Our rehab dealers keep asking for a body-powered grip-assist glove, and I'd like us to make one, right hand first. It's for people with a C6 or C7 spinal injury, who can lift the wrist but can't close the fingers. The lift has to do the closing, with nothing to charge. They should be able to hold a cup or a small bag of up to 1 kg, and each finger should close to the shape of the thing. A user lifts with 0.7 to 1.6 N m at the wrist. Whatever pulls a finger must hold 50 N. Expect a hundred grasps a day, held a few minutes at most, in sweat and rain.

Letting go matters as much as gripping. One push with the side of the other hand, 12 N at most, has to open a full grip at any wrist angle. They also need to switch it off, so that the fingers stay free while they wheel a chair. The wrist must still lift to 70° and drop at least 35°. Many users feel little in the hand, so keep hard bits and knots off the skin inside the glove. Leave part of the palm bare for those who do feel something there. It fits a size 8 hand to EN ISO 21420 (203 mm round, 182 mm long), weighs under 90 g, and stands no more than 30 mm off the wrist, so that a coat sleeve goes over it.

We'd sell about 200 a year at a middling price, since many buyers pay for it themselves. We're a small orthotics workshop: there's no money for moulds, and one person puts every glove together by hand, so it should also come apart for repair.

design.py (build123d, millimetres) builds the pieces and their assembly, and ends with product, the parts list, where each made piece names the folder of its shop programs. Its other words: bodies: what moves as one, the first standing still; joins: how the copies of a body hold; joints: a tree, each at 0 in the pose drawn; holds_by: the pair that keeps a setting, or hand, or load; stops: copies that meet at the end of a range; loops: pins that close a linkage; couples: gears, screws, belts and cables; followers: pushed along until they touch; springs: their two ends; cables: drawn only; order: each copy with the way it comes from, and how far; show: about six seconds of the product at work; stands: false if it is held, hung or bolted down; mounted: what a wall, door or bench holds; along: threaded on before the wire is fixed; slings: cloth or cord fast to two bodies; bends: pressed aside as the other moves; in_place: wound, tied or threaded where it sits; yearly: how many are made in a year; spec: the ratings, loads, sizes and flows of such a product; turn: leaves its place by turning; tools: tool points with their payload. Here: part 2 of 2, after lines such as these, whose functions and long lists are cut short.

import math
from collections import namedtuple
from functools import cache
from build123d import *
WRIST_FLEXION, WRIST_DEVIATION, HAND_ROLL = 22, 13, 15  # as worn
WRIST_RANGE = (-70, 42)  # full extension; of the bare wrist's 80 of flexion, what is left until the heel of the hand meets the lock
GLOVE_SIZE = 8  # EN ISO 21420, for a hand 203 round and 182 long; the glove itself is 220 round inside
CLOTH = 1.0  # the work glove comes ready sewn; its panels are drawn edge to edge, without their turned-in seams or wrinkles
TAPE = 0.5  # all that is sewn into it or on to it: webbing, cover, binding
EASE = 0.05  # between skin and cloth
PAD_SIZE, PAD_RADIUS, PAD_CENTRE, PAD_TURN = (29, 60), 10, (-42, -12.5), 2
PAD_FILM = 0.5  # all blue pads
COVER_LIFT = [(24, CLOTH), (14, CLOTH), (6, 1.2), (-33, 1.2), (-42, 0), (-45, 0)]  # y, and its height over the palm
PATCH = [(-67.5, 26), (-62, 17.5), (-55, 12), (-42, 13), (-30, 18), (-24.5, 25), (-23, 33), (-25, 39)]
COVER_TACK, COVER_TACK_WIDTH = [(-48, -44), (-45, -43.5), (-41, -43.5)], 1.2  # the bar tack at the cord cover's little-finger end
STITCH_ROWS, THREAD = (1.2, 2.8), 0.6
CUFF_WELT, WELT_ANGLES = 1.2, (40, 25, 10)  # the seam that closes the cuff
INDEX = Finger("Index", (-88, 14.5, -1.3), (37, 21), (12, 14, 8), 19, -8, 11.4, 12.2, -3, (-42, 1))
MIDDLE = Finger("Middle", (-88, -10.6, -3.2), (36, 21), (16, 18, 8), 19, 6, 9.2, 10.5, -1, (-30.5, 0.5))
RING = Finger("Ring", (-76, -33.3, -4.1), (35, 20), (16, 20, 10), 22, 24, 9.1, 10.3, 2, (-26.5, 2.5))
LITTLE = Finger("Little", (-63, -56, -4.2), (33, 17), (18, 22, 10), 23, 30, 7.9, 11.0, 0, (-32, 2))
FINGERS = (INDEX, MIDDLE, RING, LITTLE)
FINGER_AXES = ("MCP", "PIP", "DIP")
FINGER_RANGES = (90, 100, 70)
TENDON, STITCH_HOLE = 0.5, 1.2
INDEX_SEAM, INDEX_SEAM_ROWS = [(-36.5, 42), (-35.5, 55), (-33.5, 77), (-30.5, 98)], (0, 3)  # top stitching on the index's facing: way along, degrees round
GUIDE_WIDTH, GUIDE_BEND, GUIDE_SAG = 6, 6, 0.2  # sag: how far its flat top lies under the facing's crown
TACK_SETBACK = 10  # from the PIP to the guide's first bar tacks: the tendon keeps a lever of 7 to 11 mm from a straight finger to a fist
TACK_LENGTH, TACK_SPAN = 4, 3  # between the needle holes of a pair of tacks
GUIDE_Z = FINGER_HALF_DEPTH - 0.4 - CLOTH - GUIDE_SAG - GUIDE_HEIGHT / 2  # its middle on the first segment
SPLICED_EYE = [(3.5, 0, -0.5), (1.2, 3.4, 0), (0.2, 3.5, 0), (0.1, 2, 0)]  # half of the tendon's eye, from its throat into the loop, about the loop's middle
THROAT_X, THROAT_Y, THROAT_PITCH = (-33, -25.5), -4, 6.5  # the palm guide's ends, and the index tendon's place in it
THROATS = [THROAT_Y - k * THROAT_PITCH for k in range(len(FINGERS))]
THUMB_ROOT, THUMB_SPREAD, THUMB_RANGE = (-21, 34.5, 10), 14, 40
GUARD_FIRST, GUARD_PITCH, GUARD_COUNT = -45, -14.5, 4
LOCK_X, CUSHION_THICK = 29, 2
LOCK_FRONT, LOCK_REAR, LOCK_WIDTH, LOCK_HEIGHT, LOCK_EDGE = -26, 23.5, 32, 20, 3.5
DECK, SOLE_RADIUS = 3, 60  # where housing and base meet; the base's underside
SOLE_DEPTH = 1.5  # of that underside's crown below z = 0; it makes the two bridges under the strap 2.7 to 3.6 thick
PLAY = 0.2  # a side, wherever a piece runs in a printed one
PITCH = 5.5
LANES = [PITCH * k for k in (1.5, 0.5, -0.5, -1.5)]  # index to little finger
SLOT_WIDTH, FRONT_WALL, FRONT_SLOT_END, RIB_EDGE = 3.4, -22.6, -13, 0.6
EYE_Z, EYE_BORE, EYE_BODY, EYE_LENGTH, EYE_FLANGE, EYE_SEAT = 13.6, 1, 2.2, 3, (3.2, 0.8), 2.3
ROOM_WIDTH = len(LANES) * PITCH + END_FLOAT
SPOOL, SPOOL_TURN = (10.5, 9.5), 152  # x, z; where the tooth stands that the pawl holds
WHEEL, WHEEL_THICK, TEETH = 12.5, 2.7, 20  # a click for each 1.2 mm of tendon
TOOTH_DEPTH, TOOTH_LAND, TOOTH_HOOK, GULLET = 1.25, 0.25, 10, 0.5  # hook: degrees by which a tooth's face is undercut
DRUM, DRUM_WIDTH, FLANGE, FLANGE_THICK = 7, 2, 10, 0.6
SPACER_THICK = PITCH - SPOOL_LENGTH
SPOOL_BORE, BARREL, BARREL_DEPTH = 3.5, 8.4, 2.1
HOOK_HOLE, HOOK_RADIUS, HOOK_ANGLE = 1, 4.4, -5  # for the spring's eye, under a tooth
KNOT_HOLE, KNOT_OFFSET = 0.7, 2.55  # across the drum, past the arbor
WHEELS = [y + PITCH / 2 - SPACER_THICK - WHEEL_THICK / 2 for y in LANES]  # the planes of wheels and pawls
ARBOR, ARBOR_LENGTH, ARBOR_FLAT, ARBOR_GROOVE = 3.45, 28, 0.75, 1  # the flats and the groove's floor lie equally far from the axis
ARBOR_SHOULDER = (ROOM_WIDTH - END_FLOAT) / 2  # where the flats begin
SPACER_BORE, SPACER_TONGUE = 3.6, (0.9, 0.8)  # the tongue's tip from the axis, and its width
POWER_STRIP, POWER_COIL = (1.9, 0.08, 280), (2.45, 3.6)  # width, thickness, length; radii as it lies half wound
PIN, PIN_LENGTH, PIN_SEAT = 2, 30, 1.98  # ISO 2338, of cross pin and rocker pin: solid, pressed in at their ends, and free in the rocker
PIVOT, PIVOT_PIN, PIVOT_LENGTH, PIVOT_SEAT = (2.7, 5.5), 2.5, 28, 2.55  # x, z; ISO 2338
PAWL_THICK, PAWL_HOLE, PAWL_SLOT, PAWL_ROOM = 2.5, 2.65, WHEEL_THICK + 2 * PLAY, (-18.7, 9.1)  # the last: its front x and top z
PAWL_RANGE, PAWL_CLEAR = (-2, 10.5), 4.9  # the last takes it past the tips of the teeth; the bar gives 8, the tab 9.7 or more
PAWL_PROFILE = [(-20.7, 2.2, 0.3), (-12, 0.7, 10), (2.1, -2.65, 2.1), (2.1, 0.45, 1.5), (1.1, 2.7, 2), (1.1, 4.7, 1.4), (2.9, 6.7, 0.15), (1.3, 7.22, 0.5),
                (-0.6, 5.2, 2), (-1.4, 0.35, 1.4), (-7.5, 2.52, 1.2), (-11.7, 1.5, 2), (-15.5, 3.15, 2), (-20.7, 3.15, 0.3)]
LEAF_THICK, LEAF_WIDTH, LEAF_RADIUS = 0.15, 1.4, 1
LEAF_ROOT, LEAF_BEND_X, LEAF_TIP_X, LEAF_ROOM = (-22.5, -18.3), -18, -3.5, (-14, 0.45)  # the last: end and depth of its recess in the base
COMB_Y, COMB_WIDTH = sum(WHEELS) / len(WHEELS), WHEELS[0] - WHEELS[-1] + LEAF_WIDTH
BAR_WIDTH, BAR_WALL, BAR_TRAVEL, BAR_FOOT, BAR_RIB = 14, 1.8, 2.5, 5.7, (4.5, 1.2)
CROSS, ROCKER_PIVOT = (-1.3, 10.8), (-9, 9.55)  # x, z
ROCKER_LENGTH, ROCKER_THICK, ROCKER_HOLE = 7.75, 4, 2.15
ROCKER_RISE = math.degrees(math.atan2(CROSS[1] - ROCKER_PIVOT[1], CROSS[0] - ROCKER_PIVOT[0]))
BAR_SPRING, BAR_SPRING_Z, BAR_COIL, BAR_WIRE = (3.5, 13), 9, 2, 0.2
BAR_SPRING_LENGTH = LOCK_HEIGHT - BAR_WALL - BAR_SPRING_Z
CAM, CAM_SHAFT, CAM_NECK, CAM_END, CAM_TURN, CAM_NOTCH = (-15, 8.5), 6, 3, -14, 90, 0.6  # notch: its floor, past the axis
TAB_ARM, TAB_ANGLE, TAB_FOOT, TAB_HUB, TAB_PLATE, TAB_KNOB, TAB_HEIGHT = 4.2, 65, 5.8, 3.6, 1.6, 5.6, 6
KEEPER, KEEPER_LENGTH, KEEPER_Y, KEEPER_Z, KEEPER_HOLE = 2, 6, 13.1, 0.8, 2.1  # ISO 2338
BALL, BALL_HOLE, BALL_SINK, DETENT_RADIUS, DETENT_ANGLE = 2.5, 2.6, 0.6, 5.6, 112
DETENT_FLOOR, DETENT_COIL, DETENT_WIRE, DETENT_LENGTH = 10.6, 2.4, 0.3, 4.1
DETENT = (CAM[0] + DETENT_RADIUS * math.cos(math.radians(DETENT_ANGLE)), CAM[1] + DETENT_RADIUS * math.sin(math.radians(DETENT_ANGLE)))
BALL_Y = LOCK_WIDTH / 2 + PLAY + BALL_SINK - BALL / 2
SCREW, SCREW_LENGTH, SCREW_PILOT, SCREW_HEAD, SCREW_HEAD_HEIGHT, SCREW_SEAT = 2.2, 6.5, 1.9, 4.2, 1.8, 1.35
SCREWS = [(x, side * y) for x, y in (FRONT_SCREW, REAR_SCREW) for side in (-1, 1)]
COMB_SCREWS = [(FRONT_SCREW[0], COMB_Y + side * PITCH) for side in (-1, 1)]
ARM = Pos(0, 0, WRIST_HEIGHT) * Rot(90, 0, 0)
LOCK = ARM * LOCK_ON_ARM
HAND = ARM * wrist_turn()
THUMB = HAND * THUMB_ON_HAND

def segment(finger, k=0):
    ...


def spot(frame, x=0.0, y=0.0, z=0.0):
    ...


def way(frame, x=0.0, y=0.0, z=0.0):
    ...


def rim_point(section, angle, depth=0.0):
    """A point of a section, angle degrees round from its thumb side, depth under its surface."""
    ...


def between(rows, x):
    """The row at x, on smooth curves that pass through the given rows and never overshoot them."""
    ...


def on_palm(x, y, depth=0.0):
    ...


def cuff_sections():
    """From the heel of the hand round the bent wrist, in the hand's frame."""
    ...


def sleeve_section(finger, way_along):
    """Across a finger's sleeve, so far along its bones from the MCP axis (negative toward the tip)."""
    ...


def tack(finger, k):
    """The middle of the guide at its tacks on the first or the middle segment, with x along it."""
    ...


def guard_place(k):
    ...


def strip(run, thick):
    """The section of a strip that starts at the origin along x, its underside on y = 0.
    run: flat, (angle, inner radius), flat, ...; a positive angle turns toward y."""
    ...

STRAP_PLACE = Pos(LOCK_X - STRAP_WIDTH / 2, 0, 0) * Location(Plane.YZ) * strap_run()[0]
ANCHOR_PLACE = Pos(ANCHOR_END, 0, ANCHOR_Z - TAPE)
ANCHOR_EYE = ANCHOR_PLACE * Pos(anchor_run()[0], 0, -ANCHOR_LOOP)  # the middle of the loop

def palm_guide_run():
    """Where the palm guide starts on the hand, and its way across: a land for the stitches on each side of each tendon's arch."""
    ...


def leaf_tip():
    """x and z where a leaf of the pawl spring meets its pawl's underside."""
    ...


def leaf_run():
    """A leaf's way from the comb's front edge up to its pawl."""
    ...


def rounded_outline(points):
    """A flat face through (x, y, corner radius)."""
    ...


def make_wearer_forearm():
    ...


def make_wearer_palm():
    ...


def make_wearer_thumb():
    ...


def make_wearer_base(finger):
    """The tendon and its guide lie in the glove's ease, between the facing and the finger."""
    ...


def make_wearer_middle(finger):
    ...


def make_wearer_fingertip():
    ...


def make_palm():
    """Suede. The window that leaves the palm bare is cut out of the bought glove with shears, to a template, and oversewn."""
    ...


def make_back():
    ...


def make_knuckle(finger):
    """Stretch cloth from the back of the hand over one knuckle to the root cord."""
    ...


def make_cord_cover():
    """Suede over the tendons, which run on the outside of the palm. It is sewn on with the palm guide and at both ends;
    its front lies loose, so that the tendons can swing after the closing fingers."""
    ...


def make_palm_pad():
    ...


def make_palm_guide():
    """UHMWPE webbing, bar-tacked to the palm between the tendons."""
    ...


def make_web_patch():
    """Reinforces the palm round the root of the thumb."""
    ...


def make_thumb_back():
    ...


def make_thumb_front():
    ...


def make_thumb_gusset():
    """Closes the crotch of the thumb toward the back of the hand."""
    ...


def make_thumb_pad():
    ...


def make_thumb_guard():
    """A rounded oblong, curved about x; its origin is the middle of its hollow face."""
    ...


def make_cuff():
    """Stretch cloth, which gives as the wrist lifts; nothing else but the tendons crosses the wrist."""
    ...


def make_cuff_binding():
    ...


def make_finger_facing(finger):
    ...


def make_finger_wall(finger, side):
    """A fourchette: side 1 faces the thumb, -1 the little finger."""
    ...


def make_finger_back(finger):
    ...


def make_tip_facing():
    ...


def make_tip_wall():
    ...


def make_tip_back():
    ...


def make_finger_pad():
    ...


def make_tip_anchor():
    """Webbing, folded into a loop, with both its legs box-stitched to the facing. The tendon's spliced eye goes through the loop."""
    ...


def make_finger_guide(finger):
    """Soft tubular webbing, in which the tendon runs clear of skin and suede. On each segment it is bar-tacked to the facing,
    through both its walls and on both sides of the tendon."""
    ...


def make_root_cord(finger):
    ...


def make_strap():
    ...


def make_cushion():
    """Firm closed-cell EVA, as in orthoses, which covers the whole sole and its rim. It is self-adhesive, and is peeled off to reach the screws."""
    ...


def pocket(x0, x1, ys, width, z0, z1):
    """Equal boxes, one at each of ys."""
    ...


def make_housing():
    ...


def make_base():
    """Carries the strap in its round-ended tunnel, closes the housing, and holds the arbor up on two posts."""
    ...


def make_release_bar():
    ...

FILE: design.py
def make_rocker():
    """Hinged in the housing and to the bar over its whole width, it keeps the bar level wherever that is pressed,
    and bears on all four pawls with about 1.8 times the bar's force."""
    with BuildPart() as part:
        with BuildSketch():
            SlotCenterPoint((ROCKER_LENGTH / 2, 0), (0, 0), ROCKER_THICK)
            with Locations((0, 0), (ROCKER_LENGTH, 0)):
                Circle(ROCKER_HOLE / 2, mode=Mode.SUBTRACT)
        extrude(amount=ROOM_WIDTH / 2 - PLAY, both=True)
    return part.part


def make_mode_tab():
    """Turning it forward brings the round of its shaft on to the pawls' tails, which holds the lock open."""
    face, keeper = Plane.XZ.offset(-LOCK_WIDTH / 2 - PLAY), KEEPER / 2 + 0.02
    arm, dimple = face * Rot(0, 0, TAB_ANGLE - 90), BALL / 2 * (math.sqrt(2) - 1) + BALL_SINK
    with BuildPart() as part:
        # the shaft, notched over each pawl
        with BuildSketch(face):
            Circle(CAM_SHAFT / 2)
        extrude(amount=LOCK_WIDTH / 2 + PLAY - CAM_END)
        add(pocket(-CAM_SHAFT, CAM_SHAFT, WHEELS, PAWL_SLOT, -CAM_SHAFT, CAM_NOTCH), mode=Mode.SUBTRACT)
        # the keeper's groove: its ends are the tab's stops, and its inner wall takes the detent's push
        with BuildSketch(Plane.XZ.offset(keeper - KEEPER_Y)):
            Polygon((keeper, 0), (keeper, -CAM_SHAFT), *(spot(Rot(0, 0, -CAM_TURN), -keeper, z) for z in (-CAM_SHAFT, 0)), align=None)
            Circle(CAM_NECK / 2, mode=Mode.SUBTRACT)
        extrude(amount=KEEPER + 2 * PLAY, dir=(0, 1, 0), mode=Mode.SUBTRACT)
        with BuildSketch(arm):
            Circle(TAB_HUB)
            with Locations((0, TAB_ARM)):
                Circle(TAB_FOOT)
            lean = (TAB_FOOT - TAB_HUB) / TAB_ARM
            Polygon(*[(side * r * math.sqrt(1 - lean ** 2), z - r * lean)
                      for side, r, z in ((1, TAB_HUB, 0), (1, TAB_FOOT, TAB_ARM), (-1, TAB_FOOT, TAB_ARM), (-1, TAB_HUB, 0))], align=None)
        extrude(amount=-TAB_PLATE)
        with BuildSketch(arm), Locations((0, TAB_ARM)):
            Circle(TAB_KNOB / 2)
        extrude(amount=-TAB_HEIGHT)
        fillet(part.edges().group_by(Axis.Y)[-1], TAB_KNOB * 0.35)
        with Locations(*[face.location * Rot(0, 0, DETENT_ANGLE - turn) * Pos(DETENT_RADIUS, 0) for turn in (0, CAM_TURN)]):
            Cone(dimple - BALL_SINK - PLAY, dimple, BALL_SINK + PLAY, align=(Align.CENTER, Align.CENTER, Align.MAX), mode=Mode.SUBTRACT)
    return part.part


def tooth_corners():
    """One tooth as x, y, corner radius: its tip, the gullet under its hooked face, and the start of the next one's land."""
    face = Rot(0, 0, TOOTH_HOOK)  # its x runs out along the face
    tip, land = (spot(Rot(0, 0, angle - TOOTH_HOOK), WHEEL / 2) for angle in (0, 360 / TEETH - math.degrees(2 * TOOTH_LAND / WHEEL)))
    gullet = Vector(math.sqrt((WHEEL / 2 - TOOTH_DEPTH + GULLET) ** 2 - (tip.Y + GULLET) ** 2), tip.Y + GULLET)
    back = math.atan2(land.X - gullet.X, land.Y - gullet.Y) + math.asin(GULLET / (land - gullet).length)
    corner = Vector(land.X - (land.Y - tip.Y) * math.tan(back), tip.Y)
    return [(*tuple(spot(face, *at))[:2], radius) for at, radius in ((tip, 0), (corner, GULLET), (land, 0))]


def wheel_outline():
    return rounded_outline([(*tuple(spot(Rot(0, 0, 360 * k / TEETH), x, y))[:2], radius) for k in range(TEETH) for x, y, radius in tooth_corners()])


def make_spool():
    """A hardened ratchet wheel with the take-up spring in its barrel, and beside it the tendon's drum."""
    with BuildPart() as part:
        with BuildSketch():
            add(wheel_outline())
        extrude(amount=WHEEL_THICK)
        with BuildSketch(Plane.XY.offset(WHEEL_THICK)):
            Circle(DRUM / 2)
        extrude(amount=DRUM_WIDTH)
        with BuildSketch(Plane.XY.offset(WHEEL_THICK + DRUM_WIDTH)):
            Circle(FLANGE / 2)
        extrude(amount=FLANGE_THICK)
        Hole(SPOOL_BORE / 2)
        with BuildSketch():
            Circle(BARREL / 2)
            with PolarLocations(HOOK_RADIUS, 1, HOOK_ANGLE):
                Circle(HOOK_HOLE / 2)
        extrude(amount=BARREL_DEPTH, mode=Mode.SUBTRACT)
        with Locations(Pos(KNOT_OFFSET, 0, WHEEL_THICK + DRUM_WIDTH / 2) * Rot(90, 0, 0)):
            Cylinder(KNOT_HOLE / 2, DRUM, mode=Mode.SUBTRACT)
    return part.part


def make_spool_spacer():
    """Holds a spool in its lane and shuts its barrel. Its tongue lies in the arbor's groove, so that no spool drags the next."""
    with BuildPart() as part:
        with BuildSketch():
            Circle(FLANGE / 2)
            Circle(SPACER_BORE / 2, mode=Mode.SUBTRACT)
            with Locations((SPACER_TONGUE[0], 0)):
                Rectangle(SPACER_BORE / 2, SPACER_TONGUE[1], align=(Align.MIN, Align.CENTER))
        extrude(amount=SPACER_THICK)
    return part.part


def make_arbor():
    """The spools run on it, greased; its groove takes their spacers' tongues and their springs' inner ends, and its flats keep it from turning."""
    with BuildPart() as part:
        Cylinder(ARBOR / 2, ARBOR_LENGTH)
        with Locations((ARBOR_FLAT, 0, 0)):
            Box(ARBOR, ARBOR_GROOVE, ARBOR_LENGTH, align=(Align.MIN, Align.CENTER, Align.CENTER), mode=Mode.SUBTRACT)
        with Locations(*[(ARBOR_FLAT, 0, side * ARBOR_LENGTH / 2) for side in (-1, 1)]):
            Box(ARBOR, ARBOR, ARBOR_LENGTH - 2 * ARBOR_SHOULDER, align=(Align.MIN, Align.CENTER, Align.CENTER), mode=Mode.SUBTRACT)
    return part.part


def make_take_up_spring():
    """A power spring with its tang in the arbor and its eye in the barrel; its coils as one ring."""
    (width, thick, _), (inner, outer), eye = POWER_STRIP, POWER_COIL, HOOK_HOLE / 2 - 0.02
    with BuildPart() as part:
        with BuildSketch():
            Circle(outer)
            Circle(inner, mode=Mode.SUBTRACT)
            with Locations((ARBOR_FLAT + thick, ARBOR_GROOVE / 2)):
                Rectangle(inner - ARBOR_FLAT, thick, align=(Align.MIN, Align.MAX))
            with PolarLocations(HOOK_RADIUS, 1, SPOOL_TURN + HOOK_ANGLE):
                Rectangle(HOOK_RADIUS - inner - thick, thick, align=(Align.MAX, Align.CENTER))
                Circle(eye)
                Circle(eye - thick, mode=Mode.SUBTRACT)
        extrude(amount=width)
    return part.part


def make_pawl():
    """Hardened, and greased at its nose, hump and pivot. Its nose takes the tendon's pull in compression;
    the rocker presses its hump down, the mode tab its tail."""
    with BuildPart() as part:
        with BuildSketch():
            add(rounded_outline(PAWL_PROFILE))
            Circle(PAWL_HOLE / 2, mode=Mode.SUBTRACT)
        extrude(amount=PAWL_THICK)
    return part.part


def make_pawl_spring():
    """One comb with a leaf under each pawl, screwed to the housing's deck."""
    with BuildPart() as part:
        with BuildSketch(*[Plane.XZ.offset(-y) for y in WHEELS]):
            add(strip(leaf_run(), LEAF_THICK))
        extrude(amount=LEAF_WIDTH / 2, both=True)
        add(pocket(0, LEAF_ROOT[1] - LEAF_ROOT[0], [COMB_Y], COMB_WIDTH, 0, LEAF_THICK))
        with Locations(*[(x - LEAF_ROOT[0], y) for x, y in COMB_SCREWS]):
            Hole(SCREW / 2 + EASE)
    return part.part


def make_coil(outer, wire, length):
    with BuildPart() as part:
        with BuildSketch():
            Circle(outer / 2)
            Circle(outer / 2 - wire, mode=Mode.SUBTRACT)
        extrude(amount=length)
    return part.part


def make_bar_spring():
    return make_coil(BAR_COIL, BAR_WIRE, BAR_SPRING_LENGTH)


def make_detent_spring():
    return make_coil(DETENT_COIL, DETENT_WIRE, DETENT_LENGTH)


def make_ball():
    with BuildPart() as part:
        Sphere(BALL / 2)
    return part.part


def make_eyelet():
    """A polished thread guide, rounded at its mouth, where the tendon turns toward the hand."""
    bore, body, flange, high = EYE_BORE / 2, EYE_BODY / 2, EYE_FLANGE[0] / 2, EYE_FLANGE[1]
    with BuildPart() as part:
        with BuildSketch(Plane.XZ):
            add(rounded_outline([(bore, -high, high), (flange, -high, 0.25), (flange, 0, 0), (body, 0, 0), (body, EYE_LENGTH, 0.2), (bore, EYE_LENGTH, 0.3)]))
        revolve(axis=Axis.Z)
    return part.part


def make_pin(diameter, length):
    with BuildPart() as part:
        Cylinder(diameter / 2, length, align=(Align.CENTER, Align.CENTER, Align.MIN))
        chamfer(part.edges().filter_by(GeomType.CIRCLE), diameter / 10)
    return part.part


def make_screw():
    with BuildPart() as part:
        with BuildSketch(Plane.XZ):
            add(rounded_outline([(0, -SCREW_LENGTH, 0), (0.2, -SCREW_LENGTH, 0), (SCREW / 2, 1.8 - SCREW_LENGTH, 0), (SCREW / 2, 0, 0),
                                 (SCREW_HEAD / 2, 0, 0), (SCREW_HEAD / 2, SCREW_HEAD_HEIGHT, 0.8), (0, SCREW_HEAD_HEIGHT, 0)]))
        revolve(axis=Axis.Z)
        with Locations((0, 0, SCREW_HEAD_HEIGHT)):
            Box(2.2, 0.5, 2, mode=Mode.SUBTRACT)
            Box(0.5, 2.2, 2, mode=Mode.SUBTRACT)
    return part.part


def across(place, y=0.0):
    """At x, z of the lock, with its own z toward the little finger, so that its x and y are the lock's x and z."""
    return LOCK * Pos(place[0], y, place[1]) * Rot(90, 0, 0)


def spool_place(lane):
    return across(SPOOL, lane + PITCH / 2 - SPACER_THICK)


if __name__ == "__main__":
    fingertip, tip_facing, tip_wall, tip_back = make_wearer_fingertip(), make_tip_facing(), make_tip_wall(), make_tip_back()
    finger_pad, anchor, guard = make_finger_pad(), make_tip_anchor(), make_thumb_guard()
    eyelet, screw, hinge_pin = make_eyelet(), make_screw(), make_pin(PIN, PIN_LENGTH)
    spool, spacer, take_up, pawl, bar_spring = make_spool(), make_spool_spacer(), make_take_up_spring(), make_pawl(), make_bar_spring()
    assembly = Compound(children=[
        ARM * make_wearer_forearm(),  # Wearer forearm-1
        HAND * make_wearer_palm(),  # Wearer palm-1
        THUMB * make_wearer_thumb(),  # Wearer thumb-1
        segment(INDEX) * make_wearer_base(INDEX),  # Wearer index base-1
        segment(INDEX, 1) * make_wearer_middle(INDEX),  # Wearer index middle-1
        segment(INDEX) * make_finger_facing(INDEX),  # Index facing-1
        segment(INDEX) * make_finger_wall(INDEX, 1),  # Index inner wall-1
        segment(INDEX) * make_finger_wall(INDEX, -1),  # Index outer wall-1
        segment(INDEX) * make_finger_back(INDEX),  # Index back-1
        segment(INDEX) * make_root_cord(INDEX),  # Index root cord-1
        segment(INDEX) * make_finger_guide(INDEX),  # Index guide-1
        HAND * make_knuckle(INDEX),  # Index knuckle-1
        segment(MIDDLE) * make_wearer_base(MIDDLE),  # Wearer middle base-1
        segment(MIDDLE, 1) * make_wearer_middle(MIDDLE),  # Wearer middle middle-1
        segment(MIDDLE) * make_finger_facing(MIDDLE),  # Middle facing-1
        segment(MIDDLE) * make_finger_wall(MIDDLE, 1),  # Middle inner wall-1
        segment(MIDDLE) * make_finger_wall(MIDDLE, -1),  # Middle outer wall-1
        segment(MIDDLE) * make_finger_back(MIDDLE),  # Middle back-1
        segment(MIDDLE) * make_root_cord(MIDDLE),  # Middle root cord-1
        segment(MIDDLE) * make_finger_guide(MIDDLE),  # Middle guide-1
        HAND * make_knuckle(MIDDLE),  # Middle knuckle-1
        segment(RING) * make_wearer_base(RING),  # Wearer ring base-1
        segment(RING, 1) * make_wearer_middle(RING),  # Wearer ring middle-1
        segment(RING) * make_finger_facing(RING),  # Ring facing-1
        segment(RING) * make_finger_wall(RING, 1),  # Ring inner wall-1
        segment(RING) * make_finger_wall(RING, -1),  # Ring outer wall-1
        segment(RING) * make_finger_back(RING),  # Ring back-1
        segment(RING) * make_root_cord(RING),  # Ring root cord-1
        segment(RING) * make_finger_guide(RING),  # Ring guide-1
        HAND * make_knuckle(RING),  # Ring knuckle-1
        segment(LITTLE) * make_wearer_base(LITTLE),  # Wearer little base-1
        segment(LITTLE, 1) * make_wearer_middle(LITTLE),  # Wearer little middle-1
        segment(LITTLE) * make_finger_facing(LITTLE),  # Little facing-1
        segment(LITTLE) * make_finger_wall(LITTLE, 1),  # Little inner wall-1
        segment(LITTLE) * make_finger_wall(LITTLE, -1),  # Little outer wall-1
        segment(LITTLE) * make_finger_back(LITTLE),  # Little back-1
        segment(LITTLE) * make_root_cord(LITTLE),  # Little root cord-1
        segment(LITTLE) * make_finger_guide(LITTLE),  # Little guide-1
        HAND * make_knuckle(LITTLE),  # Little knuckle-1
        *[segment(f, 2) * fingertip for f in FINGERS],  # Wearer fingertip
        *[segment(f, 2) * tip_facing for f in FINGERS],  # Tip facing
        *[segment(f, 2) * tip_wall for f in FINGERS],  # Tip wall
        *[segment(f, 2) * tip_back for f in FINGERS],  # Tip back
        *[segment(f, 2) * finger_pad for f in FINGERS],  # Finger pad
        *[segment(f, 2) * ANCHOR_PLACE * anchor for f in FINGERS],  # Tip anchor
        HAND * palm_guide_run()[0] * make_palm_guide(),  # Palm guide-1
        HAND * make_palm(),  # Palm-1
        HAND * make_back(),  # Back-1
        HAND * make_cord_cover(),  # Cord cover-1
        HAND * make_palm_pad(),  # Palm pad-1
        HAND * make_web_patch(),  # Web patch-1
        THUMB * make_thumb_front(),  # Thumb front-1
        THUMB * make_thumb_gusset(),  # Thumb gusset-1
        THUMB * make_thumb_back(),  # Thumb back-1
        THUMB * make_thumb_pad(),  # Thumb pad-1
        *[THUMB * guard_place(k) * guard for k in range(GUARD_COUNT)],  # Thumb guard
        HAND * make_cuff(),  # Cuff-1
        HAND * make_cuff_binding(),  # Cuff binding-1
        ARM * STRAP_PLACE * make_strap(),  # Wrist strap-1
        LOCK * Pos(0, 0, -SOLE_DEPTH - CUSHION_THICK) * make_cushion(),  # Cushion-1
        LOCK * make_base(),  # Base-1
        LOCK * make_housing(),  # Housing-1
        LOCK * make_release_bar(),  # Release bar-1
        LOCK * Pos(CAM[0], 0, CAM[1]) * make_mode_tab(),  # Mode tab-1
        across(ROCKER_PIVOT) * Rot(0, 0, ROCKER_RISE) * make_rocker(),  # Rocker-1
        across(SPOOL) * make_arbor(),  # Arbor-1
        *[spool_place(y) * Rot(0, 0, SPOOL_TURN) * spool for y in LANES],  # Spool
        *[spool_place(y) * Pos(0, 0, (BARREL_DEPTH - POWER_STRIP[0]) / 2) * take_up for y in LANES],  # Take-up spring
        *[spool_place(y) * Pos(0, 0, -SPACER_THICK) * spacer for y in LANES],  # Spool spacer
        *[across(PIVOT, y + PAWL_THICK / 2) * pawl for y in WHEELS],  # Pawl
        *[LOCK * Pos(FRONT_WALL, y, EYE_Z) * Rot(0, 90, 0) * eyelet for y in LANES],  # Cord eyelet
        across(PIVOT, PIVOT_LENGTH / 2) * make_pin(PIVOT_PIN, PIVOT_LENGTH),  # Pivot pin-1
        across(CROSS, PIN_LENGTH / 2) * hinge_pin,  # Cross pin-1
        across(ROCKER_PIVOT, PIN_LENGTH / 2) * hinge_pin,  # Rocker pin-1
        LOCK * Pos(CAM[0], KEEPER_Y, KEEPER_Z) * make_pin(KEEPER, KEEPER_LENGTH),  # Keeper pin-1
        across(DETENT, BALL_Y) * make_ball(),  # Detent ball-1
        across(DETENT, DETENT_FLOOR + DETENT_LENGTH) * make_detent_spring(),  # Detent spring-1
        *[LOCK * Pos(BAR_SPRING[0], s * BAR_SPRING[1], BAR_SPRING_Z) * bar_spring for s in (1, -1)],  # Bar spring
        LOCK * Pos(LEAF_ROOT[0], 0, DECK - LEAF_THICK) * make_pawl_spring(),  # Pawl spring-1
        *[LOCK * Pos(x, y, DECK - LEAF_THICK) * Rot(180, 0, 0) * screw for x, y in COMB_SCREWS],  # Comb screw
        *[LOCK * Pos(x, y, SCREW_SEAT) * Rot(180, 0, 0) * screw for x, y in SCREWS],  # Case screw
    ])


# ---------------------------------------------------------------- product
SKIN, GREY, DARK, BLACK = "#cf9478", "#55555c", "#25262a", "#141416"
ORANGE, BLUE, PURPLE = "#f2601c", "#1226b4", "#8f68c0"
GLOVE_GRAMS = 95
TENDON_LOAD = 50  # N that each channel must hold; the wrist's 1.6 N m puts about 14 N into each cord


def made(name, material, finish, **more):
    return {name: {"folder": name.lower().replace(" ", "_").replace("-", "_"), "material": material, "finish": finish, **more}}


def wearer(name):
    return {name: {"bought": "the wearer's right hand and forearm", "prop": True, "material": "silicone", "finish": SKIN + " rubber"}}


def glove(name, material, finish):
    return {name: {"bought": f"mechanic's work glove, right hand, size {GLOVE_SIZE}, suede palm and mesh back", "material": material, "finish": finish}}


def copies(name, count=4):
    return [f"{name}-{k + 1}" for k in range(count)]


def sleeve(f):
    return [f"{f.name} {part}-1" for part in ("facing", "inner wall", "back", "outer wall")]


def guide(f):
    return f"{f.name} guide-1"


def link(f, k):
    return f"{f.name.lower()} {('base', 'middle', 'tip')[k]}"


def axis(f, k):
    return f"{f.name.lower()} {FINGER_AXES[k]}"


def spool_of(f):
    return f"{f.name.lower()} spool"


def pawl_of(f):
    return f"{f.name.lower()} pawl"


def tendon(f, lane, throat):
    """From its eye round the tip anchor's loop through the finger's guide, under the root cord, through the palm guide and the eyelet, to the knot on the drum."""
    ends, drum = (-TACK_LENGTH / 2, TACK_LENGTH / 2), spool_place(lane) * Pos(0, 0, WHEEL_THICK + DRUM_WIDTH / 2)
    front, rear = (spot(HAND, *on_palm(x, throat, -TENDON * 0.7)) for x in THROAT_X)
    root, eye = spot(segment(f), -f.root, f.tendon, GUIDE_Z), spot(LOCK, FRONT_WALL - EYE_FLANGE[1], lane, EYE_Z)
    points = [*((link(f, 2), spot(segment(f, 2) * ANCHOR_EYE, x, side * y, z)) for side in (1, -1) for x, y, z in SPLICED_EYE[::side]),
              *((link(f, k), spot(segment(f) * tack(f, k).location, x)) for k in (1, 0) for x in ends),
              *([(link(f, 0), root)] if TACK_SETBACK < f.bones[0] - f.root else []),  # the little finger's first tacks lie under its root cord
              ("hand", front), ("hand", rear), ("hand", rear + (eye - rear) * 0.1), ("forearm", rear + (eye - rear) * 0.9), ("forearm", eye),
              ("forearm", spot(LOCK, FRONT_WALL + EYE_LENGTH, lane, EYE_Z)), ("forearm", spot(LOCK, FRONT_SLOT_END, lane, EYE_Z)),
              ("forearm", spot(drum, 0, (DRUM + TENDON) / 2)),
              *((spool_of(f), spot(drum * Rot(0, 0, -45 * k), 0, (DRUM + TENDON) / 2)) for k in range(1, 7))]
    return [[body, at] for body, at in points]


def stitching(points, inset):
    """A row of top stitching inside the web patch's edge."""
    edge = Edge.make_spline([Vector(*p) for p in PATCH])
    spots = [edge @ t + (edge % t).cross(Vector(0, 0, -1)) * inset for t in points]
    return [["hand", spot(HAND, *on_palm(p.X, p.Y, -CLOTH - THREAD / 2))] for p in spots]


def index_stitching(offset):
    """A row of top stitching across the index's first segment."""
    return [[link(INDEX, 0), spot(segment(INDEX), *rim_point(sleeve_section(INDEX, along + offset), angle, -THREAD / 2))] for along, angle in INDEX_SEAM]


def welt():
    """The cuff's seam, from the glove's edge over the thumb side of the wrist."""
    a, b = cuff_sections()[2:4]
    return [["hand", spot(HAND, *rim_point(a, angle, -CUFF_WELT / 2) * (1 - share) + rim_point(b, angle, -CUFF_WELT / 2) * share)]
            for angle, share in zip(WELT_ANGLES, (0.05, 0.5, 1))]


def spools(mm):
    """Their turn, with so much tendon paid out."""
    return {spool_of(f): round(mm / (math.pi * (DRUM + TENDON)) * TEETH) * 360 / TEETH for f in FINGERS}


def put(names, frame, x=0, y=0, z=0, travel=40):
    return {"put": names, "from": way(frame, x, y, z), "travel": travel}


DROP, LIFT = 12, 84
FIST = 0.83  # the share of the fingers' flexion that the wrist's full lift gives
NUMBERED = [(f, k + 1) for k, f in enumerate(FINGERS)]
WEARER = ["Wearer forearm", "Wearer palm", "Wearer thumb", "Wearer fingertip", *(f"Wearer {link(f, k)}" for f in FINGERS for k in (0, 1))]
pieces = {}
for entry in [
    *map(wearer, WEARER),
    glove("Palm", "fabric", GREY + " fabric"),  # synthetic suede
    glove("Back", "fabric", ORANGE + " fabric"),  # knit mesh
    glove("Thumb front", "leather", BLACK + " leather"),  # this, the gusset and the patch are synthetic leather
    glove("Thumb gusset", "leather", BLACK + " leather"),
    glove("Thumb back", "fabric", ORANGE + " fabric"),
    glove("Thumb guard", "rubber NBR", "#1c1c20 rubber"),
    glove("Web patch", "leather", BLACK + " leather"),
    *(glove(f"{f.name} {part}", "fabric", colour + " fabric") for f in FINGERS
      for part, colour in (("facing", GREY), ("inner wall", DARK), ("outer wall", DARK), ("back", ORANGE), ("knuckle", DARK))),
    glove("Tip facing", "fabric", GREY + " fabric"),
    glove("Tip wall", "fabric", DARK + " fabric"),
    glove("Tip back", "fabric", ORANGE + " fabric"),
    made("Cuff", "fabric", BLACK + " fabric"),
    made("Cuff binding", "fabric", BLACK + " fabric"),
    made("Cord cover", "fabric", GREY + " fabric"),
    *(made(name, "fabric", BLACK + " fabric") for name in ("Tip anchor", "Palm guide")),
    made("Wrist strap", "fabric", PURPLE + " fabric"),
    made("Cushion", "foam", BLACK + " foam"),
    *(made(name, "fabric", BLUE + " plastic") for name in ("Palm pad", "Finger pad", "Thumb pad")),  # grip sheet: glossy elastomer on a stretch knit
    made("Housing", "PETG", ORANGE + " plastic"),
    made("Base", "PA12", ORANGE + " plastic"),
    made("Release bar", "PETG", "white plastic"),
    made("Mode tab", "PA12", "white plastic"),
    made("Rocker", "PETG", "white plastic"),
    made("Spool", "stainless steel 420", "stainless steel"),
    made("Spool spacer", "stainless spring steel 301", "stainless steel"),
    made("Arbor", "stainless steel 303", "stainless steel"),
    made("Pawl", "stainless steel 420", "stainless steel"),
    made("Pawl spring", "stainless spring steel 301", "stainless steel", flexible=True),
    made("Bar spring", "stainless steel 304", "stainless steel"),
    made("Detent spring", "stainless steel 304", "stainless steel"),
    # It draws the tendon in with 0.5 to 0.9 N.
    {"Take-up spring": {"bought": "power spring for a cord reel, strip {} x {} x {}, 6 turns, 2 to 3.4 N mm".format(*POWER_STRIP),
                        "material": "stainless spring steel 301", "finish": "stainless steel", "flexible": True}},
    *({f"{f.name} root cord": {"bought": "braided polyester cord 2 mm", "material": "fabric", "finish": ORANGE + " fabric"}} for f in FINGERS),
    *({f"{f.name} guide": {"bought": f"tubular UHMWPE webbing {GUIDE_WIDTH} mm, cut to length", "material": "fabric", "finish": BLACK + " fabric"}} for f in FINGERS),
    {"Cord eyelet": {"bought": f"flanged ceramic eyelet for thread, {EYE_BORE} x {EYE_BODY} x {EYE_LENGTH}", "material": "ceramic", "finish": "#202020 plastic"}},
    {"Pivot pin": {"bought": f"ISO2338 {PIVOT_PIN}x{PIVOT_LENGTH}", "finish": "stainless steel"}},
    {"Keeper pin": {"bought": f"ISO2338 {KEEPER}x{KEEPER_LENGTH}", "finish": "stainless steel"}},
    *({name: {"bought": f"ISO2338 {PIN}x{PIN_LENGTH}", "finish": "stainless steel"}} for name in ("Cross pin", "Rocker pin")),
    {"Detent ball": {"bought": f"BALL {BALL}", "finish": "stainless steel"}},
    {"Comb screw": {"bought": f"TAPPING {SCREW}x{SCREW_LENGTH}", "finish": "stainless steel"}},
    {"Case screw": {"bought": f"TAPPING {SCREW}x{SCREW_LENGTH}", "finish": "stainless steel"}},
]:
    pieces.update(entry)

product = {
    "name": "Grip-assist glove",
    "yearly": 200,
    "pieces": pieces,
    "bodies": {
        "forearm": ["Wearer forearm-1", "Cuff-1", "Cuff binding-1", "Wrist strap-1", "Base-1", "Housing-1"],
        "hand": ["Wearer palm-1", "Palm-1", "Back-1", "Palm guide-1", "Cord cover-1", "Palm pad-1", "Web patch-1", *(f"{f.name} knuckle-1" for f in FINGERS)],
        "thumb": ["Wearer thumb-1", "Thumb front-1", "Thumb gusset-1", "Thumb back-1", "Thumb pad-1", *copies("Thumb guard")],
        **{link(f, 0): [f"Wearer {link(f, 0)}-1", f"{f.name} root cord-1"] for f in FINGERS},
        **{link(f, 1): [f"Wearer {link(f, 1)}-1"] for f in FINGERS},
        **{link(f, 2): [*(f"{p}-{n}" for p in ("Wearer fingertip", "Tip facing", "Tip wall", "Tip back", "Finger pad", "Tip anchor")),
                        *sleeve(f), guide(f)] for f, n in NUMBERED},
        **{spool_of(f): [f"Spool-{n}"] for f, n in NUMBERED},
        **{pawl_of(f): [f"Pawl-{n}"] for f, n in NUMBERED},
        "release bar": ["Release bar-1", "Cross pin-1"],
        "rocker": ["Rocker-1"],
        "mode tab": ["Mode tab-1"],
        "detent ball": ["Detent ball-1"],
    },

    "joins": [
        *([a, b, "sew"] for a, b in [
            ("Palm-1", "Back-1"), ("Web patch-1", "Palm-1"), ("Cuff-1", "Palm-1"), ("Cuff-1", "Back-1"), ("Cuff binding-1", "Cuff-1"),
            ("Wrist strap-1", "Cuff-1"), ("Palm guide-1", "Palm-1"), ("Cord cover-1", "Palm guide-1"), ("Cord cover-1", "Web patch-1"),
            ("Thumb front-1", "Thumb back-1"), ("Thumb front-1", "Palm-1"), ("Thumb back-1", "Palm-1"),
            ("Thumb gusset-1", "Thumb front-1"), ("Thumb gusset-1", "Thumb back-1"), ("Thumb gusset-1", "Palm-1")]),
        *([a, b, "sew"] for f, n in NUMBERED for a, b in [
            *zip(sleeve(f), sleeve(f)[1:] + sleeve(f)[:1]),
            (f"Tip facing-{n}", f"Tip wall-{n}"), (f"Tip wall-{n}", f"Tip back-{n}"), (f"Tip anchor-{n}", f"Tip facing-{n}"),
            (sleeve(f)[0], f"Tip facing-{n}"), (sleeve(f)[2], f"Tip back-{n}"),
            (guide(f), sleeve(f)[0]),
            (f"{f.name} knuckle-1", "Back-1"), (f"{f.name} knuckle-1", f"{f.name} root cord-1")]),
        *([f"{f.name} root cord-1", sleeve(f)[0], "tie"] for f in FINGERS),
        *([f"Finger pad-{n}", f"Tip facing-{n}", "glue"] for f, n in NUMBERED),
        *([guard, "Thumb back-1", "glue"] for guard in copies("Thumb guard")),
        ["Thumb pad-1", "Thumb front-1", "glue"], ["Palm pad-1", "Cord cover-1", "glue"], ["Cushion-1", "Base-1", "glue"],
        *([eyelet, "Housing-1", "glue"] for eyelet in copies("Cord eyelet")),
        ["Cross pin-1", "Release bar-1", "press"], ["Rocker pin-1", "Housing-1", "press"],
    ],
    "joints": [
        {"name": "wrist", "type": "hinge", "on": "forearm", "moves": "hand", "at": spot(HAND), "axis": way(HAND, y=1),
         "range": [end - WRIST_FLEXION for end in WRIST_RANGE], "holds_by": "hand"},
        {"name": "thumb", "type": "hinge", "on": "hand", "moves": "thumb", "at": spot(THUMB, -6), "axis": way(THUMB, 0, 1, 1),
         "range": [0, THUMB_RANGE], "holds_by": "hand"},
        *({"name": axis(f, k), "type": "hinge", "on": link(f, k - 1) if k else "hand", "moves": link(f, k), "at": spot(segment(f, k)),
           "axis": way(segment(f), y=1), "range": [-f.bends[k], FINGER_RANGES[k] - f.bends[k]]}
          for f in FINGERS for k in range(3)),
        {"name": "release", "type": "slide", "on": "forearm", "moves": "release bar", "at": spot(LOCK, z=LOCK_HEIGHT), "axis": way(LOCK, z=-1),
         "range": [0, BAR_TRAVEL]},
        {"name": "mode", "type": "hinge", "on": "forearm", "moves": "mode tab", "at": spot(LOCK, CAM[0], 0, CAM[1]), "axis": way(LOCK, y=-1),
         "range": [0, CAM_TURN], "holds_by": ["Detent ball-1", "Mode tab-1"]},
        {"name": "detent", "type": "slide", "on": "forearm", "moves": "detent ball", "at": spot(across(DETENT, BALL_Y)), "axis": way(LOCK, y=-1),
         "range": [0, BALL_SINK]},
        {"name": "rocker", "type": "hinge", "on": "forearm", "moves": "rocker", "at": spot(across(ROCKER_PIVOT)), "axis": way(LOCK, y=1)},
        # A spool pays out toward the positive side, and only while its pawl is held off.
        *({"name": spool_of(f), "type": "hinge", "on": "forearm", "moves": spool_of(f), "at": spot(across(SPOOL, y)), "axis": way(LOCK, y=-1),
           "holds_by": [f"Pawl-{n}", f"Spool-{n}"]} for (f, n), y in zip(NUMBERED, LANES)),
        *({"name": pawl_of(f), "type": "hinge", "on": "forearm", "moves": pawl_of(f), "at": spot(across(PIVOT, y)),
           "axis": way(LOCK, y=-1), "range": list(PAWL_RANGE)} for f, y in zip(FINGERS, WHEELS)),
    ],
    "loops": [{"between": ["rocker", "release bar"], "type": "slot", "at": spot(across(CROSS)), "axis": way(LOCK, y=1),
               "along": way(across(CROSS) * Rot(0, 0, ROCKER_RISE), 1)}],
    "stops": [
        {"joint": "release", "at": 0, "between": ["Cross pin-1", "Housing-1"]},
        {"joint": "release", "at": BAR_TRAVEL, "between": ["Release bar-1", "Housing-1"]},
        *({"joint": "mode", "at": end, "between": ["Mode tab-1", "Keeper pin-1"]} for end in (0, CAM_TURN)),
    ],
    "couples": [{"follows": axis(f, k), "drive": "wrist", "cable": True, "ratio": FIST * (FINGER_RANGES[k] - f.bends[k]) / (WRIST_RANGE[0] - WRIST_FLEXION)}
                for f in FINGERS for k in range(3)],
    "followers": [
        *({"joint": pawl_of(f), "between": [f"Pawl-{n}", f"Spool-{n}", "Rocker-1", "Mode tab-1"], "toward": -1} for f, n in NUMBERED),
        {"joint": "detent", "between": ["Detent ball-1", "Mode tab-1"], "toward": -1},
    ],
    "bends": [["Pawl spring-1", pawl] for pawl in copies("Pawl")],
    "springs": [
        *({"copy": f"Take-up spring-{n}", "from": ["forearm", spot(spool_place(y), ARBOR_FLAT, 0, BARREL_DEPTH / 2)],
           "to": [spool_of(f), spot(spool_place(y) * Rot(0, 0, SPOOL_TURN + HOOK_ANGLE), HOOK_RADIUS, 0, BARREL_DEPTH / 2)]}
          for (f, n), y in zip(NUMBERED, LANES)),
        *({"copy": "Pawl spring-1", "from": ["forearm", spot(across((LEAF_BEND_X, DECK), y))], "to": [pawl_of(f), spot(across(leaf_tip(), y))]}
          for f, y in zip(FINGERS, WHEELS)),
        {"copy": "Detent spring-1", "from": ["forearm", spot(across(DETENT, DETENT_FLOOR))],
         "to": ["detent ball", spot(across(DETENT, DETENT_FLOOR + DETENT_LENGTH))]},
        *({"copy": f"Bar spring-{n}", "from": ["forearm", spot(LOCK, BAR_SPRING[0], s * BAR_SPRING[1], BAR_SPRING_Z)],
           "to": ["release bar", spot(LOCK, BAR_SPRING[0], s * BAR_SPRING[1], BAR_SPRING_Z + BAR_SPRING_LENGTH)]} for n, s in ((1, 1), (2, -1))),
    ],
    "slings": [
        ["Cuff-1", "forearm", "hand"],
        *([f"Thumb {cloth}-1", "hand", "thumb"] for cloth in ("front", "gusset", "back")),
        *([f"{f.name} knuckle-1", "hand", link(f, 0)] for f in FINGERS),
        *([cloth, link(f, 0), link(f, 1)] for f in FINGERS for cloth in sleeve(f)),
        *([guide(f), link(f, 0), link(f, 2)] for f in FINGERS),  # from under the root cord to the fingertip
    ],
    # No supply, motor, sensor or board: the wearer's wrist drives the four tendons, and the release bar drops their tension.
    # They are hollow UHMWPE braid of 400 N, knotted through the drums. Each is drawn out against its spring and threaded through its guides,
    # and ends in an eye round its tip anchor's loop: a locked Brummel splice, with 30 mm of tail buried.
    "cables": [
        *({"d": TENDON, "finish": "#3c4a38 fabric", "through": tendon(*way_of)} for way_of in zip(FINGERS, LANES, THROATS)),
        {"d": CUFF_WELT, "finish": BLACK + " fabric", "through": welt()},
        {"d": COVER_TACK_WIDTH, "finish": BLACK + " fabric", "through": [["hand", spot(HAND, *on_palm(*at, -COVER_TACK_WIDTH / 2))] for at in COVER_TACK]},
        *({"d": THREAD, "finish": GREY + " fabric", "through": index_stitching(offset)} for offset in INDEX_SEAM_ROWS),
        *({"d": THREAD, "finish": ORANGE + " fabric", "through": stitching(run, inset)}
          for inset in STITCH_ROWS for run in ((0.03, 0.09, 0.15, 0.21), (0.6, 0.66, 0.73, 0.81, 0.89))),
    ],
    "order": [
        {"put": [c for name in WEARER for c in copies(name, 4 if name == "Wearer fingertip" else 1)]},
        *(put([guide(f)], segment(f), z=1) for f in FINGERS),
        *(put([f"Tip anchor-{n}"], segment(f, 2), z=1) for f, n in NUMBERED),
        *(step for f, n in NUMBERED for step in [
            *({"put": [cloth], "along": f"Wearer {link(f, 0)}-1"} for cloth in sleeve(f)[1:]), put(sleeve(f)[:1], segment(f, 1), z=1),
            put([f"Tip wall-{n}"], segment(f, 2), x=-1), put([f"Tip back-{n}"], segment(f, 2), z=-1),
            put([f"Tip facing-{n}"], segment(f, 2), z=1), put([f"Finger pad-{n}"], segment(f, 2), z=1),
            {"put": [f"{f.name} root cord-1"], "in_place": "tied"}]),
        {"put": ["Cuff-1"], "along": "Wearer forearm-1"},
        {"put": ["Cuff binding-1"], "along": "Wearer forearm-1"},
        put(["Back-1"], HAND, z=-1),
        *(put([f"{f.name} knuckle-1"], HAND, z=-1) for f in FINGERS),
        {"put": ["Palm-1"], "along": "Wearer thumb-1"},
        {"put": ["Thumb front-1"], "along": "Wearer thumb-1"},
        put(["Thumb gusset-1"], THUMB, 0, 1, 0.5), put(["Thumb back-1"], THUMB, z=1),
        put(["Web patch-1"], HAND, 0, -1, 1), *(put([layer], HAND, z=1) for layer in ("Palm guide-1", "Cord cover-1", "Palm pad-1")),
        put(["Thumb pad-1"], THUMB, -1, 0, -1), put(copies("Thumb guard"), THUMB, z=1),
        {"group": "lock", "steps": [
            {"put": ["Housing-1"]},
            put(copies("Cord eyelet"), LOCK, x=-1),
            {"put": ["Rocker-1"], "path": [way(LOCK, 1) * (ROCKER_THICK + 1.5 * PLAY), way(LOCK, z=1) * 30]}, put(["Rocker pin-1"], LOCK, y=-1),
            *(put([piece], LOCK, y=1) for piece in ("Detent spring-1", "Detent ball-1", "Mode tab-1")), put(["Keeper pin-1"], LOCK, z=-1),
            {"group": "spools", "steps": [{"put": ["Arbor-1"]},
                                          *(put([f"{piece}-{n}"], LOCK, y=1) for f, n in NUMBERED[::-1] for piece in ("Spool", "Take-up spring", "Spool spacer"))]},
            put(["@spools"], LOCK, z=-1),
            {"put": copies("Pawl"), "turn": {"at": spot(across(PIVOT)), "axis": way(LOCK, y=-1), "angle": PAWL_RANGE[1]},
             "path": [way(LOCK, -1) * 2 * PLAY, way(LOCK, z=-1) * 30]},
            put(["Pivot pin-1"], LOCK, y=-1),
            put(copies("Bar spring", 2), LOCK, z=1), put(["Release bar-1"], LOCK, z=1), put(["Cross pin-1"], LOCK, y=-1),
            put(["Pawl spring-1"], LOCK, z=-1), put(copies("Comb screw", 2), LOCK, z=-1),
            put(["Base-1"], LOCK, z=-1), put(copies("Case screw"), LOCK, z=-1),
            put(["Cushion-1"], LOCK, z=-1)]},
        put(["@lock"], LOCK, z=1),
        {"put": ["Wrist strap-1"], "in_place": "wound"},
    ],
    "show": [
        {"move": {"wrist": DROP, **spools(-6)}, "seconds": 1},
        {"move": {"wrist": DROP - LIFT, "thumb": 15}, "seconds": 2},
        {"move": {"release": BAR_TRAVEL}, "seconds": 0.5},
        {"move": {"wrist": 0, "thumb": 0, **spools(10)}, "seconds": 1.2},
        {"move": {"mode": CAM_TURN}, "seconds": 0.4},
        {"move": {"release": 0, **spools(0)}, "seconds": 0.5},
        {"move": {"mode": 0}, "seconds": 0.4},
    ],
    "stands": False,
    "mounted": ["Wearer forearm-1"],  # carried by the wearer's elbow
    "tools": [{"on": "Palm pad-1", "at": spot(HAND, *on_palm(*PAD_CENTRE, -between(COVER_LIFT, PAD_CENTRE[1])[1] - TAPE - PAD_FILM)), "payload_kg": 1}],
    "spec": {"grams": GLOVE_GRAMS,
             "loads": [{"joint": spool_of(f), "newton_metres": TENDON_LOAD * (DRUM + TENDON) / 2000} for f in FINGERS],
             "work": [{"drive": "release", "by": "hand", "out": pawl_of(INDEX), "travel": PAWL_CLEAR}]},
}
